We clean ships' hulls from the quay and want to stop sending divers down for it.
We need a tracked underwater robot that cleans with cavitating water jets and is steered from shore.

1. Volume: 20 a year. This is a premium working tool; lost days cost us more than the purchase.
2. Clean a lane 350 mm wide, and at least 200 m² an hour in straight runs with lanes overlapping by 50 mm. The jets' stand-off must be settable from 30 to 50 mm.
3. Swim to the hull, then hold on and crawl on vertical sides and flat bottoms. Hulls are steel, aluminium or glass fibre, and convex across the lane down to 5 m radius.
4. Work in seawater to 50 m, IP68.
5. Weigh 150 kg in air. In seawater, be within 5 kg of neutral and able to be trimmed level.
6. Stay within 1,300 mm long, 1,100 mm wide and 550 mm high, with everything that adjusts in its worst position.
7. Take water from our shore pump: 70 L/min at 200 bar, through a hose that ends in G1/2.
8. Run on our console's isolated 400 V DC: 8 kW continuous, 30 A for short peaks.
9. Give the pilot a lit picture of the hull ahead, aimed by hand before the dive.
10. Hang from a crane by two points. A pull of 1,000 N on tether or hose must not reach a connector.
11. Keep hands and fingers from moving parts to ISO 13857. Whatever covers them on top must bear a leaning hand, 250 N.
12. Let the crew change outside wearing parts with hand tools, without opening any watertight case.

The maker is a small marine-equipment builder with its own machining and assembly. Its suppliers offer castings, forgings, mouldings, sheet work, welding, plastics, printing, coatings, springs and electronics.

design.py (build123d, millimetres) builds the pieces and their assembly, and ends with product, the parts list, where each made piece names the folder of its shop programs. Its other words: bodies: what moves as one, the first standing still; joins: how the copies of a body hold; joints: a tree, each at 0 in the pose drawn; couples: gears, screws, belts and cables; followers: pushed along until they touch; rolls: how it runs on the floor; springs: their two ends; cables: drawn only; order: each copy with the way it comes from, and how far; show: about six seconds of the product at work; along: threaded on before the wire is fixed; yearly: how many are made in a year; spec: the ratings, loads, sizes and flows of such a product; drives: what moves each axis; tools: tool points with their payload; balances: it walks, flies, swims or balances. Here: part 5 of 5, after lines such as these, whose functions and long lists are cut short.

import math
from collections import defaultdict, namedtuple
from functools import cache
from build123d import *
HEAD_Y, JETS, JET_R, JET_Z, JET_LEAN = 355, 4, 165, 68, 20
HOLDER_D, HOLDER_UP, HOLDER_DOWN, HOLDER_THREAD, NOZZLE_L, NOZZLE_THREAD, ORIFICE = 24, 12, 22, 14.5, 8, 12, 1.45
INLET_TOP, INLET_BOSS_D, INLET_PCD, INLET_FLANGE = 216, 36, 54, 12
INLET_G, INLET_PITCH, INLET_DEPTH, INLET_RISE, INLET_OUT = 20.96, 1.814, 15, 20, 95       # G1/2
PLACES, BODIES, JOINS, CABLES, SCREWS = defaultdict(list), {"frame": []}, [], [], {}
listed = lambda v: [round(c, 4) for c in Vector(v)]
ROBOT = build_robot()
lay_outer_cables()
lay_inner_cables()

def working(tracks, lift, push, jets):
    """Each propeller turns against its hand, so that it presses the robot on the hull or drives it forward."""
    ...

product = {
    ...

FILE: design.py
    # Rails, all from the tether's isolated 400 V DC, 20 A and 28 A at the peak (the console's stop button opens it and unloads the pump):
    #   400 V: tether socket - contactor - three converters; tapped before the contactor for the auxiliary converter.
    #   48 V, 225 A, for 158 A rated and 223 A with every drive at its peak: converters - fuse block - six thruster controllers (40 A each) - sockets - thruster motors;
    #       fuse block (20 A) - fuse board (7.5 A each) - two track drivers - sockets - track motors, with their Hall sensors.
    #   12 V, 8 A: auxiliary converter - control board - the contactor's coil, which drops all drives; two lamps, camera and fan, each behind a resettable fuse.
    #   5 V and 3.3 V: on the control board, for the attitude sensor, the depth sensor and the two leak probes.
    #   Earth: tether socket - lug on the rear cap - the tray by its ring's screws; rear cap - strap - tube - strap - front cap, all in masked threads.
    #   CAN: control board - track drivers - thruster controllers - fuse block - converters. Isolated RS-485 and balanced video: control board - tether socket.
    "cables": CABLES,
    "order": ROBOT.steps,
    "show": [
        {"move": working(0, 720, 1440, 0), "seconds": 1.2, "steady": True},
        {"move": {"camera": 15, "left lamp": -20, "right lamp": -20}, "seconds": 0.8},
        {"light": True, "seconds": 0.2},
        {"move": working(400, 2160, 1440, 1440), "seconds": 2, "steady": True},
        {"move": {**working(600, 2880, 1440, 2160), "camera": -10}, "seconds": 1, "steady": True},
        {"move": working(300, 3960, 1440, 3240), "seconds": 1.5, "steady": True},
    ],
    "spec": {
        "grams": 150000,
        "volts": 400, "watts": 8000, "ip": 68,
        "mates": [["Water inlet-1", "G1/2"]],
        "flows": [{"of": "water", "bar": 200, "in": [0, HEAD_Y + INLET_OUT - INLET_DEPTH - 3, INLET_TOP + INLET_RISE], "out": listed((PLACES["Nozzle"][0] * Pos(0, 0, 1 - NOZZLE_L)).position), "bore": ORIFICE}],
        "loads": [{"in": "Housing tube-1", "bar": 5}, {"joint": "left track", "newton_metres": 25}, {"joint": "right track", "newton_metres": 25},
                  {"on": "Lifting eye-3", "newtons": 750, "way": [0, 0, 1]}, {"on": "Lifting eye-4", "newtons": 750, "way": [0, 0, 1]},
                  {"on": "Lifting eye-1", "newtons": 1000, "way": [0, 1, 0]}, {"on": "Pod can-1", "newtons": 190, "way": [0, 0, -1]}, {"on": "Swivel body-1", "newtons": 240, "way": [0, 0, 1]},
                  {"on": "Top grille-1", "newtons": 250, "way": [0, 0, -1]}],
    },
}
